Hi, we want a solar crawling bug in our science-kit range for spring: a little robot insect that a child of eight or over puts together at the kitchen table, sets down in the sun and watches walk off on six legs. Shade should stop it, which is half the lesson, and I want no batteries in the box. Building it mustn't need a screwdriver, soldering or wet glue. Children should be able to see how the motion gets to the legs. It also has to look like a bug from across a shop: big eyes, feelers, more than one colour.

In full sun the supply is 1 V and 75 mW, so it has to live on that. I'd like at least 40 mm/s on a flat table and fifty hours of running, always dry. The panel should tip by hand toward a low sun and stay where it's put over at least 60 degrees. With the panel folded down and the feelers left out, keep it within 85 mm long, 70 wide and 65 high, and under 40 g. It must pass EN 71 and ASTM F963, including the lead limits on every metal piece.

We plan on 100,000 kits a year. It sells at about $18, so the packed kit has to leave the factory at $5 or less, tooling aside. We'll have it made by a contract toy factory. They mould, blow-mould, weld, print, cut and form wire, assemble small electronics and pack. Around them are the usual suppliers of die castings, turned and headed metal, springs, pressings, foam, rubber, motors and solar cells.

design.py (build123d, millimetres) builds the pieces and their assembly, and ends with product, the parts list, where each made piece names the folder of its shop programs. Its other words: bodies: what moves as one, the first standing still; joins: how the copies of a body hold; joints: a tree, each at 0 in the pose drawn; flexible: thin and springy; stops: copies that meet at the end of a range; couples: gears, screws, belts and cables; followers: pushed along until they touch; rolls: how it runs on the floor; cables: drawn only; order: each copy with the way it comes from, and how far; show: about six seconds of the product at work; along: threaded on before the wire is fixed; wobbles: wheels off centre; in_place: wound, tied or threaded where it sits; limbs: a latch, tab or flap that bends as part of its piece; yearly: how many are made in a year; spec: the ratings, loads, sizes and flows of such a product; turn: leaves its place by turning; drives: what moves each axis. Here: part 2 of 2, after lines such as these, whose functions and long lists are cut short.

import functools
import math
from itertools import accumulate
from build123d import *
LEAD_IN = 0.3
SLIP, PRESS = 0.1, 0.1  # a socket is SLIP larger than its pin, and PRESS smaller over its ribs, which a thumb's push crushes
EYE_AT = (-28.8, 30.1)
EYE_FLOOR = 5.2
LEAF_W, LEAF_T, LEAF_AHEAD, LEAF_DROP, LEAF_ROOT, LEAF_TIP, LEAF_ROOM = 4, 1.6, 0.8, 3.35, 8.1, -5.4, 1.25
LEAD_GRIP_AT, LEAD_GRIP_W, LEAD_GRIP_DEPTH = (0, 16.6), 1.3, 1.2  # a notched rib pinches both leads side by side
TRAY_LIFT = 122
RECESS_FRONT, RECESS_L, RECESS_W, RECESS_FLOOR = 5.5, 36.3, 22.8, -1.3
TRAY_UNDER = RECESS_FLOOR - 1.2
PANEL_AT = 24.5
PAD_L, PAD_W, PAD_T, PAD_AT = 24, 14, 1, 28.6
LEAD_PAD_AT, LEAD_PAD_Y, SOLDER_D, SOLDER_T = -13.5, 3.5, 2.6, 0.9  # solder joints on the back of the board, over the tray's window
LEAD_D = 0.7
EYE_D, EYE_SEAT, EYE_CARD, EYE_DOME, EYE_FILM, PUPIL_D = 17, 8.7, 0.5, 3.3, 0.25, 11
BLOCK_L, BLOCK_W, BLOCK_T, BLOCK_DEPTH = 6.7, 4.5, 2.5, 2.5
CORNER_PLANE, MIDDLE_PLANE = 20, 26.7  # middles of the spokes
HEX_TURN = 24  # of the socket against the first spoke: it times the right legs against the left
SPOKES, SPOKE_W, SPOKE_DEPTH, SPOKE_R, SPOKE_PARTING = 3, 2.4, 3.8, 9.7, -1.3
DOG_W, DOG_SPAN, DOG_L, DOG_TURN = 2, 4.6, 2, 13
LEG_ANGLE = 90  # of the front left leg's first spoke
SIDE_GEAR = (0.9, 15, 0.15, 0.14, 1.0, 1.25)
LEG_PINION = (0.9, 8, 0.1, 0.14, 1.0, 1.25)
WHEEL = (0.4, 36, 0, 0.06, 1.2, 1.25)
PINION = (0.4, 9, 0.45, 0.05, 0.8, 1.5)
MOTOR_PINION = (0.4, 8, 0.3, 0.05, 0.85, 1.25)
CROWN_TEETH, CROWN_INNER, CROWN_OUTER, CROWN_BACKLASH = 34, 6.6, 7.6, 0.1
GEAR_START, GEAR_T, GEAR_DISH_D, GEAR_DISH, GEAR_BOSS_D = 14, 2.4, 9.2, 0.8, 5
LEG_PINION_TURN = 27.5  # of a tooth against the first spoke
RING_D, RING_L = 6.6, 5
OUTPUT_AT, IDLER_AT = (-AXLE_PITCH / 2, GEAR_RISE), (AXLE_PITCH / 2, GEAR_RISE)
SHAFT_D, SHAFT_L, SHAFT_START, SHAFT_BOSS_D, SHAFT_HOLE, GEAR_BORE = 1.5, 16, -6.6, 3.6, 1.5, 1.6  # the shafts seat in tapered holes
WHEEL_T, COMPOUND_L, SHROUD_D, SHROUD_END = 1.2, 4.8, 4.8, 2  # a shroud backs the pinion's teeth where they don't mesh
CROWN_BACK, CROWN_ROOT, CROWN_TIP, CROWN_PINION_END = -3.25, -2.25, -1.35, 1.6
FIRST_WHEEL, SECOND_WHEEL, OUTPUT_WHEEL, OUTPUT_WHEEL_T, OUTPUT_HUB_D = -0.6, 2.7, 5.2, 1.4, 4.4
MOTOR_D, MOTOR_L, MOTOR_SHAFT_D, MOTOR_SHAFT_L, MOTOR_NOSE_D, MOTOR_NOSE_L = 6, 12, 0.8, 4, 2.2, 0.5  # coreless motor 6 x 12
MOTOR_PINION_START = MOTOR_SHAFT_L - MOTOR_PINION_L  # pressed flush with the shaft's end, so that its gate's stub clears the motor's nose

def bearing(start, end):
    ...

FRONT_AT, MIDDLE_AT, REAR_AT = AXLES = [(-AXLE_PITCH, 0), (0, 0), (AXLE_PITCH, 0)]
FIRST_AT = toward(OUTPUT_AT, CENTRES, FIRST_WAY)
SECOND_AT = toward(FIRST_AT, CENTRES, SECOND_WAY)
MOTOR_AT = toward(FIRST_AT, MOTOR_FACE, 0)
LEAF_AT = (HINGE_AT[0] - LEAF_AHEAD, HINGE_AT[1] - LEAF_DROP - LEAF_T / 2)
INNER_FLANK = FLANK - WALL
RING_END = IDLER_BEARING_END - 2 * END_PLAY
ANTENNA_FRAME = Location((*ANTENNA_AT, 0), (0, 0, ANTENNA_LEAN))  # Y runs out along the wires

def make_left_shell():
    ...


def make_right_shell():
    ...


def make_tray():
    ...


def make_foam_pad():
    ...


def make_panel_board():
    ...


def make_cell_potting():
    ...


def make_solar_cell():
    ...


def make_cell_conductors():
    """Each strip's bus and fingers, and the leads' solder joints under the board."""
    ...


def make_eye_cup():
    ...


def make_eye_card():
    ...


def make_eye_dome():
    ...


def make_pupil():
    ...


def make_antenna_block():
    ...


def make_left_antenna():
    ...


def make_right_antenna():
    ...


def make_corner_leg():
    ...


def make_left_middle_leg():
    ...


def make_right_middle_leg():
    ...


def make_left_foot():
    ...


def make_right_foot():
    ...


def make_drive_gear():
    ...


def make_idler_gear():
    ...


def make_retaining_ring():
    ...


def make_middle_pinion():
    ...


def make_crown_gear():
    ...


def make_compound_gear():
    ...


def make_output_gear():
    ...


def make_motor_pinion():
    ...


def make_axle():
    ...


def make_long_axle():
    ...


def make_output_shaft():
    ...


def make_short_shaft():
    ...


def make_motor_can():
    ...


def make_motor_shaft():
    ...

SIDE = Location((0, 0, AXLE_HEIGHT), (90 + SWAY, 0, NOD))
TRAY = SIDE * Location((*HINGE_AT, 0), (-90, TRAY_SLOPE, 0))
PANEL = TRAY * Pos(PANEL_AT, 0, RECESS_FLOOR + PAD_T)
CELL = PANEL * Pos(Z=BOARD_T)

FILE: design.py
MOTOR = SIDE * Location((*MOTOR_AT, 0), (0, -90, 0))
LEFT, RIGHT = list(Plane(SIDE).z_dir), list(-Plane(SIDE).z_dir)


def on(at, out, angle=0):
    """On a cross shaft, this far left of the seam."""
    return SIDE * Location((*at, out), (0, 0, angle))


def facing(side, at, out, angle=0):
    """The same on either flank (1 left, -1 right), with the piece's Z pointing outward."""
    return on(at, side * out, angle) * Rot(X=90 - 90 * side)


def meshed(angle, driver, driver_at, driven, driven_at):
    """The angle of a tooth of the driven gear, from that of a tooth of its driver."""
    way = bearing(driver_at, driven_at)
    return way + 180 + 180 / driven[1] - (angle - way) * driver[1] / driven[1]


def nearest(angle, wanted, step):
    return angle + step * round((wanted - angle) / step)


DRIVE_ANGLE = meshed(LEG_ANGLE + LEG_PINION_TURN, LEG_PINION, FRONT_AT, SIDE_GEAR, OUTPUT_AT)
MIDDLE_ANGLE = nearest(meshed(DRIVE_ANGLE, SIDE_GEAR, OUTPUT_AT, LEG_PINION, MIDDLE_AT) + DOG_TURN, LEG_ANGLE, 360 / LEG_PINION[1])
IDLER_ANGLE = meshed(MIDDLE_ANGLE - DOG_TURN, LEG_PINION, MIDDLE_AT, SIDE_GEAR, IDLER_AT)
REAR_ANGLE = nearest(meshed(IDLER_ANGLE, SIDE_GEAR, IDLER_AT, LEG_PINION, REAR_AT) - LEG_PINION_TURN, LEG_ANGLE + 240, 360 / LEG_PINION[1])
SECOND_ANGLE = meshed(DRIVE_ANGLE, WHEEL, OUTPUT_AT, PINION, FIRST_AT)
FIRST_ANGLE = meshed(SECOND_ANGLE, WHEEL, FIRST_AT, PINION, SECOND_AT)
CROWN_ANGLE = meshed(FIRST_ANGLE, WHEEL, SECOND_AT, PINION, FIRST_AT)
ROTOR_ANGLE = 180 + 180 / MOTOR_PINION[1] - CROWN_ANGLE * CROWN_TEETH / MOTOR_PINION[1]
LEGS = [(FRONT_AT, CORNER_PLANE, LEG_ANGLE), (MIDDLE_AT, MIDDLE_PLANE, MIDDLE_ANGLE), (REAR_AT, CORNER_PLANE, REAR_ANGLE)]


def leg_place(side, number):
    at, plane, angle = LEGS[number]
    return facing(side, at, plane, angle + (1 - side) * HEX_TURN)


def foot_places(side):
    return [on(at, side * plane, angle + (1 - side) * HEX_TURN + 360 * k / SPOKES) * Pos(X=SPOKE_R) for at, plane, angle in LEGS for k in range(SPOKES)]


def eye_place(side, out=0):
    return facing(side, EYE_AT, EYE_FLOOR + out, 90 + 90 * side)  # the cups' gate marks face down


if __name__ == "__main__":
    corner_leg, left_foot, right_foot = make_corner_leg(), make_left_foot(), make_right_foot()
    axle, short_shaft, compound_gear = make_axle(), make_short_shaft(), make_compound_gear()
    eye_cup, eye_card, eye_dome, pupil = make_eye_cup(), make_eye_card(), make_eye_dome(), make_pupil()
    pupil_drop = Pos(Plane(SIDE).y_dir * (PUPIL_D / 2 - EYE_D / 2 + 2 * EYE_FILM))
    assembly = Compound(children=[
        SIDE * make_right_shell(),  # Right shell-1
        SIDE * make_left_shell(),  # Left shell-1
        SIDE * ANTENNA_FRAME * Location((0, -BLOCK_DEPTH - BLOCK_T, 0), (-90, 0, 0)) * make_antenna_block(),  # Antenna block-1
        SIDE * make_left_antenna(),  # Left antenna-1
        SIDE * make_right_antenna(),  # Right antenna-1
        *[eye_place(side) * eye_cup for side in (1, -1)],  # Eye cup
        *[eye_place(side, EYE_SEAT) * eye_card for side in (1, -1)],  # Eye card
        *[eye_place(side, EYE_SEAT) * eye_dome for side in (1, -1)],  # Eye dome
        *[pupil_drop * eye_place(side, EYE_SEAT + EYE_CARD) * pupil for side in (1, -1)],  # Pupil
        TRAY * make_tray(),  # Tray-1
        TRAY * Pos(PAD_AT, 0, RECESS_FLOOR) * make_foam_pad(),  # Foam pad-1
        PANEL * make_panel_board(),  # Panel board-1
        CELL * make_cell_potting(),  # Cell potting-1
        CELL * make_solar_cell(),  # Solar cell-1
        CELL * make_cell_conductors(),  # Cell conductors-1
        MOTOR * make_motor_can(),  # Motor can-1
        MOTOR * make_motor_shaft(),  # Motor shaft-1
        MOTOR * Location((0, 0, MOTOR_PINION_START), (0, 0, ROTOR_ANGLE)) * make_motor_pinion(),  # Motor pinion-1
        *[on(at, SHAFT_START) * short_shaft for at in (FIRST_AT, SECOND_AT)],  # Short shaft
        on(FIRST_AT, CROWN_BACK, CROWN_ANGLE) * make_crown_gear(),  # Crown gear-1
        on(SECOND_AT, FIRST_WHEEL, FIRST_ANGLE) * compound_gear,  # Compound gear-1
        on(FIRST_AT, SECOND_WHEEL, SECOND_ANGLE) * compound_gear,  # Compound gear-2
        on(OUTPUT_AT, OUTPUT_WHEEL, DRIVE_ANGLE) * make_output_gear(),  # Output gear-1
        on(OUTPUT_AT, 0, DRIVE_ANGLE) * make_output_shaft(),  # Output shaft-1
        on(OUTPUT_AT, GEAR_START, DRIVE_ANGLE) * make_drive_gear(),  # Drive gear-1
        on(IDLER_AT, GEAR_START, IDLER_ANGLE) * make_idler_gear(),  # Idler gear-1
        on(IDLER_AT, RING_END - RING_L) * make_retaining_ring(),  # Retaining ring-1
        on(MIDDLE_AT, GEAR_START, MIDDLE_ANGLE - DOG_TURN) * make_middle_pinion(),  # Middle pinion-1
        *[on(at, 0, angle + HEX_TURN) * axle for at, _, angle in LEGS[::2]],  # Axle
        on(MIDDLE_AT, 0, MIDDLE_ANGLE + HEX_TURN) * make_long_axle(),  # Long axle-1
        *[leg_place(side, number) * corner_leg for side in (1, -1) for number in (0, 2)],  # Corner leg
        leg_place(1, 1) * make_left_middle_leg(),  # Left middle leg-1
        leg_place(-1, 1) * make_right_middle_leg(),  # Right middle leg-1
        *[place * left_foot for place in foot_places(1)],  # Left foot
        *[place * right_foot for place in foot_places(-1)],  # Right foot
    ])


# The product

TEAL, YELLOW = "#1fb0b8 plastic", "#f7c000 plastic"
MOTOR_NAME = "coreless motor 6 x 12, shaft 0.8, 1.2 V, 10000 rpm"
PANEL_NAME = "small solar panel 1 V 75 mA, 34 x 21 x 2.1, two cells in series under clear epoxy"
WIRE_NAME = "PVC-covered soft copper wire 0.6, core 0.25, cut to 100"
EYE_NAME = "googly eye 17 mm, self-adhesive"
MADE = [
    ("Right shell", "ABS", TEAL), ("Left shell", "ABS", TEAL), ("Antenna block", "ABS", TEAL), ("Corner leg", "ABS", TEAL),
    ("Left middle leg", "ABS", TEAL), ("Right middle leg", "ABS", TEAL), ("Eye cup", "ABS", YELLOW), ("Tray", "ABS", YELLOW),
    ("Drive gear", "ABS", YELLOW), ("Idler gear", "ABS", YELLOW), ("Retaining ring", "ABS", YELLOW), ("Middle pinion", "ABS", YELLOW),
    ("Left foot", "ABS", YELLOW), ("Right foot", "ABS", YELLOW), ("Motor pinion", "acetal (POM)", "white plastic"),
    ("Crown gear", "acetal (POM)", "#d02820 plastic"), ("Compound gear", "acetal (POM)", "#f07818 plastic"),
    ("Output gear", "acetal (POM)", "#2050c8 plastic"),
    *[(shaft, "cold-heading steel C10C", "nickel") for shaft in ("Short shaft", "Output shaft", "Axle", "Long axle")],  # free of lead
    ("Foam pad", "foam", "white plastic"),
]


def spot(place):
    return [round(v, 3) for v in place.position]


def hinge(name, place, axis=LEFT, **more):
    return {"name": name, "type": "hinge", "on": "frame", "moves": name, "at": spot(place), "axis": axis, **more}


def feet(hand, number):
    return [f"{hand} foot-{SPOKES * number + k + 1}" for k in range(SPOKES)]


def way(place, *direction):
    return [round(v, 4) for v in ((place * Pos(*direction)).position - place.position).normalized()]


def mesh(follows, drive, ratio, follower, driver):
    return {"follows": follows, "drive": drive, "ratio": ratio, "between": [follower, driver]}


def put(copies, start, travel):
    return {"put": copies, "from": start, "travel": travel}


def lead(side, colour):
    """From its solder joint out of the window, in a slack loop under the tray, through the nape and the notched rib, and over the motor to its rear cap."""
    soldered, under = RECESS_FLOOR + PAD_T - SOLDER_T / 2, TRAY_UNDER - LEAD_D
    rear, level = MOTOR_AT[0] + MOTOR_L, MOTOR_AT[1]
    loop = [((PANEL_AT + LEAD_PAD_AT + SOLDER_D / 3, LEAD_PAD_Y, soldered), (1, 0, -0.3)), ((15.8, 4.8, under), (1, 0.3, -0.2)), ((19, 5.2, under), (1, 0, 0)),
            ((21.3, 2.9, under), (0, -1, 0)), ((19, 0.6, under), (-1, 0, 0))]
    entry, gripped = 1.3 + side * 0.5, LEAD_GRIP_AT[1] + side * LEAD_GRIP_W / 4
    inside = [((-6.5, 22, entry), (-1, 0, 0)), ((-8.8, 19.6, entry), (0, -1, 0)), ((-6.4, gripped + 0.4, entry - 0.5), (1, -0.1, -0.2)),
              ((LEAD_GRIP_AT[0], gripped, -LEAD_GRIP_DEPTH / 2), (1, 0, 0)), ((rear + 1.2, gripped - 0.7, side * 0.6 - 0.3), (1, -0.15, 0)),
              ((rear + 3.8, level + 2.3, side * 1.2), (0, -1, 0)), ((rear + 1.5, level, side * 1.2), (-1, 0, 0)), ((rear - 0.4, level, side * 1.2), (-1, 0, 0))]
    through = [["tray", spot(TRAY * Pos(x, -side * y, z)), way(TRAY, u, -side * v, w)] for (x, y, z), (u, v, w) in loop]
    through += [["frame", spot(SIDE * Pos(*point)), way(SIDE, *heading)] for point, heading in inside]
    return {"d": LEAD_D, "finish": colour, "through": through}


LEG_SETS = [  # leg, its axle, flank, place in the row
    ("Corner leg-1", "Axle-1", 1, 0), ("Corner leg-2", "Axle-2", 1, 2), ("Corner leg-3", "Axle-1", -1, 0), ("Corner leg-4", "Axle-2", -1, 2),
    ("Left middle leg-1", "Long axle-1", 1, 1), ("Right middle leg-1", "Long axle-1", -1, 1),
]
HAND = {1: "Left", -1: "Right"}
LEAF_HINGE = on(LEAF_AT, LEAF_ROOT)
LEAF_BOX = [[LEAF_AT[0] + k * (LEAF_W / 2 + LEAD_IN), LEAF_AT[1] + k * (LEAF_T / 2 + LEAD_IN), z] for k, z in ((-1, LEAF_TIP - SLIP), (1, LEAF_ROOT - SLIP))]


def shod(name, side, number):
    """A leg with its three feet, built aside."""
    places = foot_places(side)[SPOKES * number:]
    shoes = [put([shoe], way(place, 1, 0, 0), 8) for shoe, place in zip(feet(HAND[side], number), places)]
    return {"group": f"shod {name}", "steps": [{"put": [name]}, *shoes]}


product = {
    "name": "Solar crawling bug",
    "yearly": 100000,
    "pieces": {
        **{name: {"folder": name.lower().replace(" ", "_"), "material": material, "finish": finish} for name, material, finish in MADE},
        "Motor can": {"bought": MOTOR_NAME, "material": "steel, nickel plated", "finish": "nickel", "grams": 1.33},
        "Motor shaft": {"bought": MOTOR_NAME, "material": "stainless steel", "finish": "steel", "grams": 0.07},
        "Panel board": {"bought": PANEL_NAME, "material": "FR4", "finish": "#101a14 plastic", "grams": 1.05},
        "Cell potting": {"bought": PANEL_NAME, "material": "epoxy", "finish": "clear", "grams": 0.9},
        "Solar cell": {"bought": PANEL_NAME, "material": "silicon", "finish": "#23202e plastic", "grams": 0.25},
        "Cell conductors": {"bought": PANEL_NAME, "material": "tinned copper", "finish": "#d0d2dc plastic", "grams": 0.1},
        **{f"{hand} antenna": {"bought": WIRE_NAME, "material": "copper wire in PVC", "finish": "#c8e8a8 plastic", "grams": 0.08, "flexible": True}
           for hand in HAND.values()},
        "Eye card": {"bought": EYE_NAME, "material": "card", "finish": "white plastic", "grams": 0.1},
        "Eye dome": {"bought": EYE_NAME, "material": "PET", "finish": "clear", "grams": 0.09},
        "Pupil": {"bought": EYE_NAME, "material": "PVC", "finish": "black plastic", "grams": 0.03},
    },
    "bodies": {
        "frame": ["Right shell-1", "Left shell-1"],
        "tray": ["Tray-1", "Foam pad-1", "Panel board-1", "Cell potting-1", "Solar cell-1", "Cell conductors-1"],
        "rotor": ["Motor shaft-1", "Motor pinion-1"],
        "crown": ["Crown gear-1"],
        "first gear": ["Compound gear-1"],
        "second gear": ["Compound gear-2"],
        "output": ["Output shaft-1", "Output gear-1", "Drive gear-1"],
        "idler": ["Idler gear-1", "Retaining ring-1"],
        "front axle": ["Axle-1", "Corner leg-1", "Corner leg-3", *feet("Left", 0), *feet("Right", 0)],
        "middle axle": ["Long axle-1", "Middle pinion-1", "Left middle leg-1", "Right middle leg-1", *feet("Left", 1), *feet("Right", 1)],
        "rear axle": ["Axle-2", "Corner leg-2", "Corner leg-4", *feet("Left", 2), *feet("Right", 2)],
    },
    "joints": [
        hinge("tray", TRAY, range=[0, TRAY_LIFT], holds_by=["Tray-1", "Left shell-1"]),
        hinge("middle axle", on(MIDDLE_AT, 0)), hinge("front axle", on(FRONT_AT, 0)), hinge("rear axle", on(REAR_AT, 0)),
        hinge("output", on(OUTPUT_AT, 0)), hinge("idler", on(IDLER_AT, INNER_FLANK)),
        hinge("second gear", on(FIRST_AT, SECOND_WHEEL + WHEEL_T)), hinge("first gear", on(SECOND_AT, FIRST_WHEEL + WHEEL_T)),
        hinge("crown", on(FIRST_AT, 0)), hinge("rotor", MOTOR, way(MOTOR, 0, 0, 1)),
    ],
    "joins": [
        ["Left shell-1", "Right shell-1", "press"], ["Motor pinion-1", "Motor shaft-1", "press"],
        ["Motor can-1", "Right shell-1", "press"],
        ["Eye cup-1", "Left shell-1", "press"], ["Eye cup-2", "Right shell-1", "press"],
        ["Eye card-1", "Eye cup-1", "glue"], ["Eye card-2", "Eye cup-2", "glue"],
        ["Foam pad-1", "Tray-1", "glue"], ["Panel board-1", "Foam pad-1", "glue"], ["Cell potting-1", "Panel board-1", "glue"],
        ["Output gear-1", "Output shaft-1", "press"], ["Drive gear-1", "Output shaft-1", "press"], ["Retaining ring-1", "Idler gear-1", "press"],
        *[[name, shaft, "press"] for name, shaft, _, _ in LEG_SETS],
        *[[shoe, name, "press"] for name, _, side, number in LEG_SETS for shoe in feet(HAND[side], number)],
    ],
    "stops": [{"joint": "tray", "at": end, "between": ["Tray-1", "Left shell-1"]} for end in (0, TRAY_LIFT)],
    "limbs": [{"name": "leaf", "of": "Left shell-1", "box": LEAF_BOX, "at": spot(LEAF_HINGE), "axis": way(LEAF_HINGE, -1, 0, 0), "range": [0, 5]}],
    "followers": [{"joint": "leaf", "between": ["leaf", "Tray-1"], "toward": -1}],
    "couples": [
        mesh("output", "middle axle", -LEG_PINION[1] / SIDE_GEAR[1], "Drive gear-1", "Middle pinion-1"),
        mesh("front axle", "output", -SIDE_GEAR[1] / LEG_PINION[1], "Corner leg-1", "Drive gear-1"),
        mesh("idler", "middle axle", -LEG_PINION[1] / SIDE_GEAR[1], "Idler gear-1", "Middle pinion-1"),
        mesh("rear axle", "idler", -SIDE_GEAR[1] / LEG_PINION[1], "Corner leg-2", "Idler gear-1"),
        mesh("second gear", "output", -WHEEL[1] / PINION[1], "Compound gear-2", "Output gear-1"),
        mesh("first gear", "second gear", -WHEEL[1] / PINION[1], "Compound gear-1", "Compound gear-2"),
        mesh("crown", "first gear", -WHEEL[1] / PINION[1], "Crown gear-1", "Compound gear-1"),
        mesh("rotor", "crown", -CROWN_TEETH / MOTOR_PINION[1], "Motor pinion-1", "Crown gear-1"),
    ],
    # 0.05 mN m at 6000 rpm through 145 : 1 at 55 %: 4 mN m and 41 rpm at the axles, about 55 mm/s. A stride takes 1.3 mN m.
    # Stalled, the cell's current limits the motor to 0.075 mN m.
    "drives": [{"joint": "middle axle", "by": ["Motor can-1", "Motor shaft-1"], "rated": 0.004, "peak": 0.006, "speed": 248, "brake": False}],
    "rolls": {"along": [-1, 0, 0], "driven_by": "middle axle", "wobbles": True,
              "wheels": [[name, *feet("Left", number), *feet("Right", number)] for number, name in enumerate(("front axle", "middle axle", "rear axle"))]},
    # One rail: the panel's two cells in series, 1 V and 75 mA in full sun, on its two solder joints. The red and the white lead (0.05 mm2) take it
    # straight to the motor's brushes. There is no switch, driver, brake or sensor: shade stops the bug. The notched rib relieves the motor's end.
    "cables": [lead(-1, "red plastic"), lead(1, "white plastic")],
    "order": [
        {"put": ["Right shell-1"]},
        put(["Short shaft-1", "Short shaft-2"], LEFT, 20),
        put(["Crown gear-1"], LEFT, 20),
        {"group": "motor", "steps": [{"put": ["Motor can-1", "Motor shaft-1"]}, put(["Motor pinion-1"], way(MOTOR, 0, 0, 1), 8)]},
        put(["@motor"], LEFT, 20),
        put(["Compound gear-1"], LEFT, 20),
        put(["Compound gear-2"], LEFT, 20),
        {"group": "output", "steps": [{"put": ["Output shaft-1"]}, put(["Output gear-1"], RIGHT, 25)]},
        put(["@output"], LEFT, 30),
        put(["Retaining ring-1"], LEFT, 20),
        {"group": "antennae", "steps": [{"put": ["Antenna block-1"]}, *[{"put": [f"{hand} antenna-1"], "in_place": "threaded"} for hand in HAND.values()]]},
        put(["@antennae"], LEFT, 30),
        {"group": "tray", "steps": [{"put": ["Tray-1"]}, put(["Foam pad-1"], way(TRAY, 0, 0, 1), 10),
                                    put(["Panel board-1", "Solar cell-1", "Cell conductors-1", "Cell potting-1"], way(TRAY, 0, 0, 1), 10)]},
        {**put(["@tray"], LEFT, 40), "turn": {"at": spot(TRAY), "axis": LEFT, "angle": TRAY_LIFT}},
        put(["Left shell-1"], LEFT, 30),  # with the tray still up on its stop, where its skirt clears the flank and its drum the leaf
        put(["Drive gear-1"], LEFT, 10),
        put(["Idler gear-1"], LEFT, 25),
        put(["Axle-1", "Axle-2", "Long axle-1"], LEFT, 50),
        put(["Middle pinion-1"], LEFT, 20),
        *[step for name, _, side, number in LEG_SETS for step in (shod(name, side, number), put([f"@shod {name}"], LEFT if side > 0 else RIGHT, 25))],
        put(["Eye cup-1"], LEFT, 15),
        put(["Eye cup-2"], RIGHT, 15),
        put(["Eye card-1", "Eye dome-1", "Pupil-1"], LEFT, 10),
        put(["Eye card-2", "Eye dome-2", "Pupil-2"], RIGHT, 10),
    ],
    "show": [
        {"move": {"tray": 70}, "seconds": 1},
        {"move": {"tray": 30}, "seconds": 0.8},
        {"move": {"middle axle": 960}, "seconds": 4, "steady": True},
        {"move": {"tray": 0}, "seconds": 0.4},
    ],
    "spec": {"grams": 30, "volts": 1, "watts": 0.075},
}
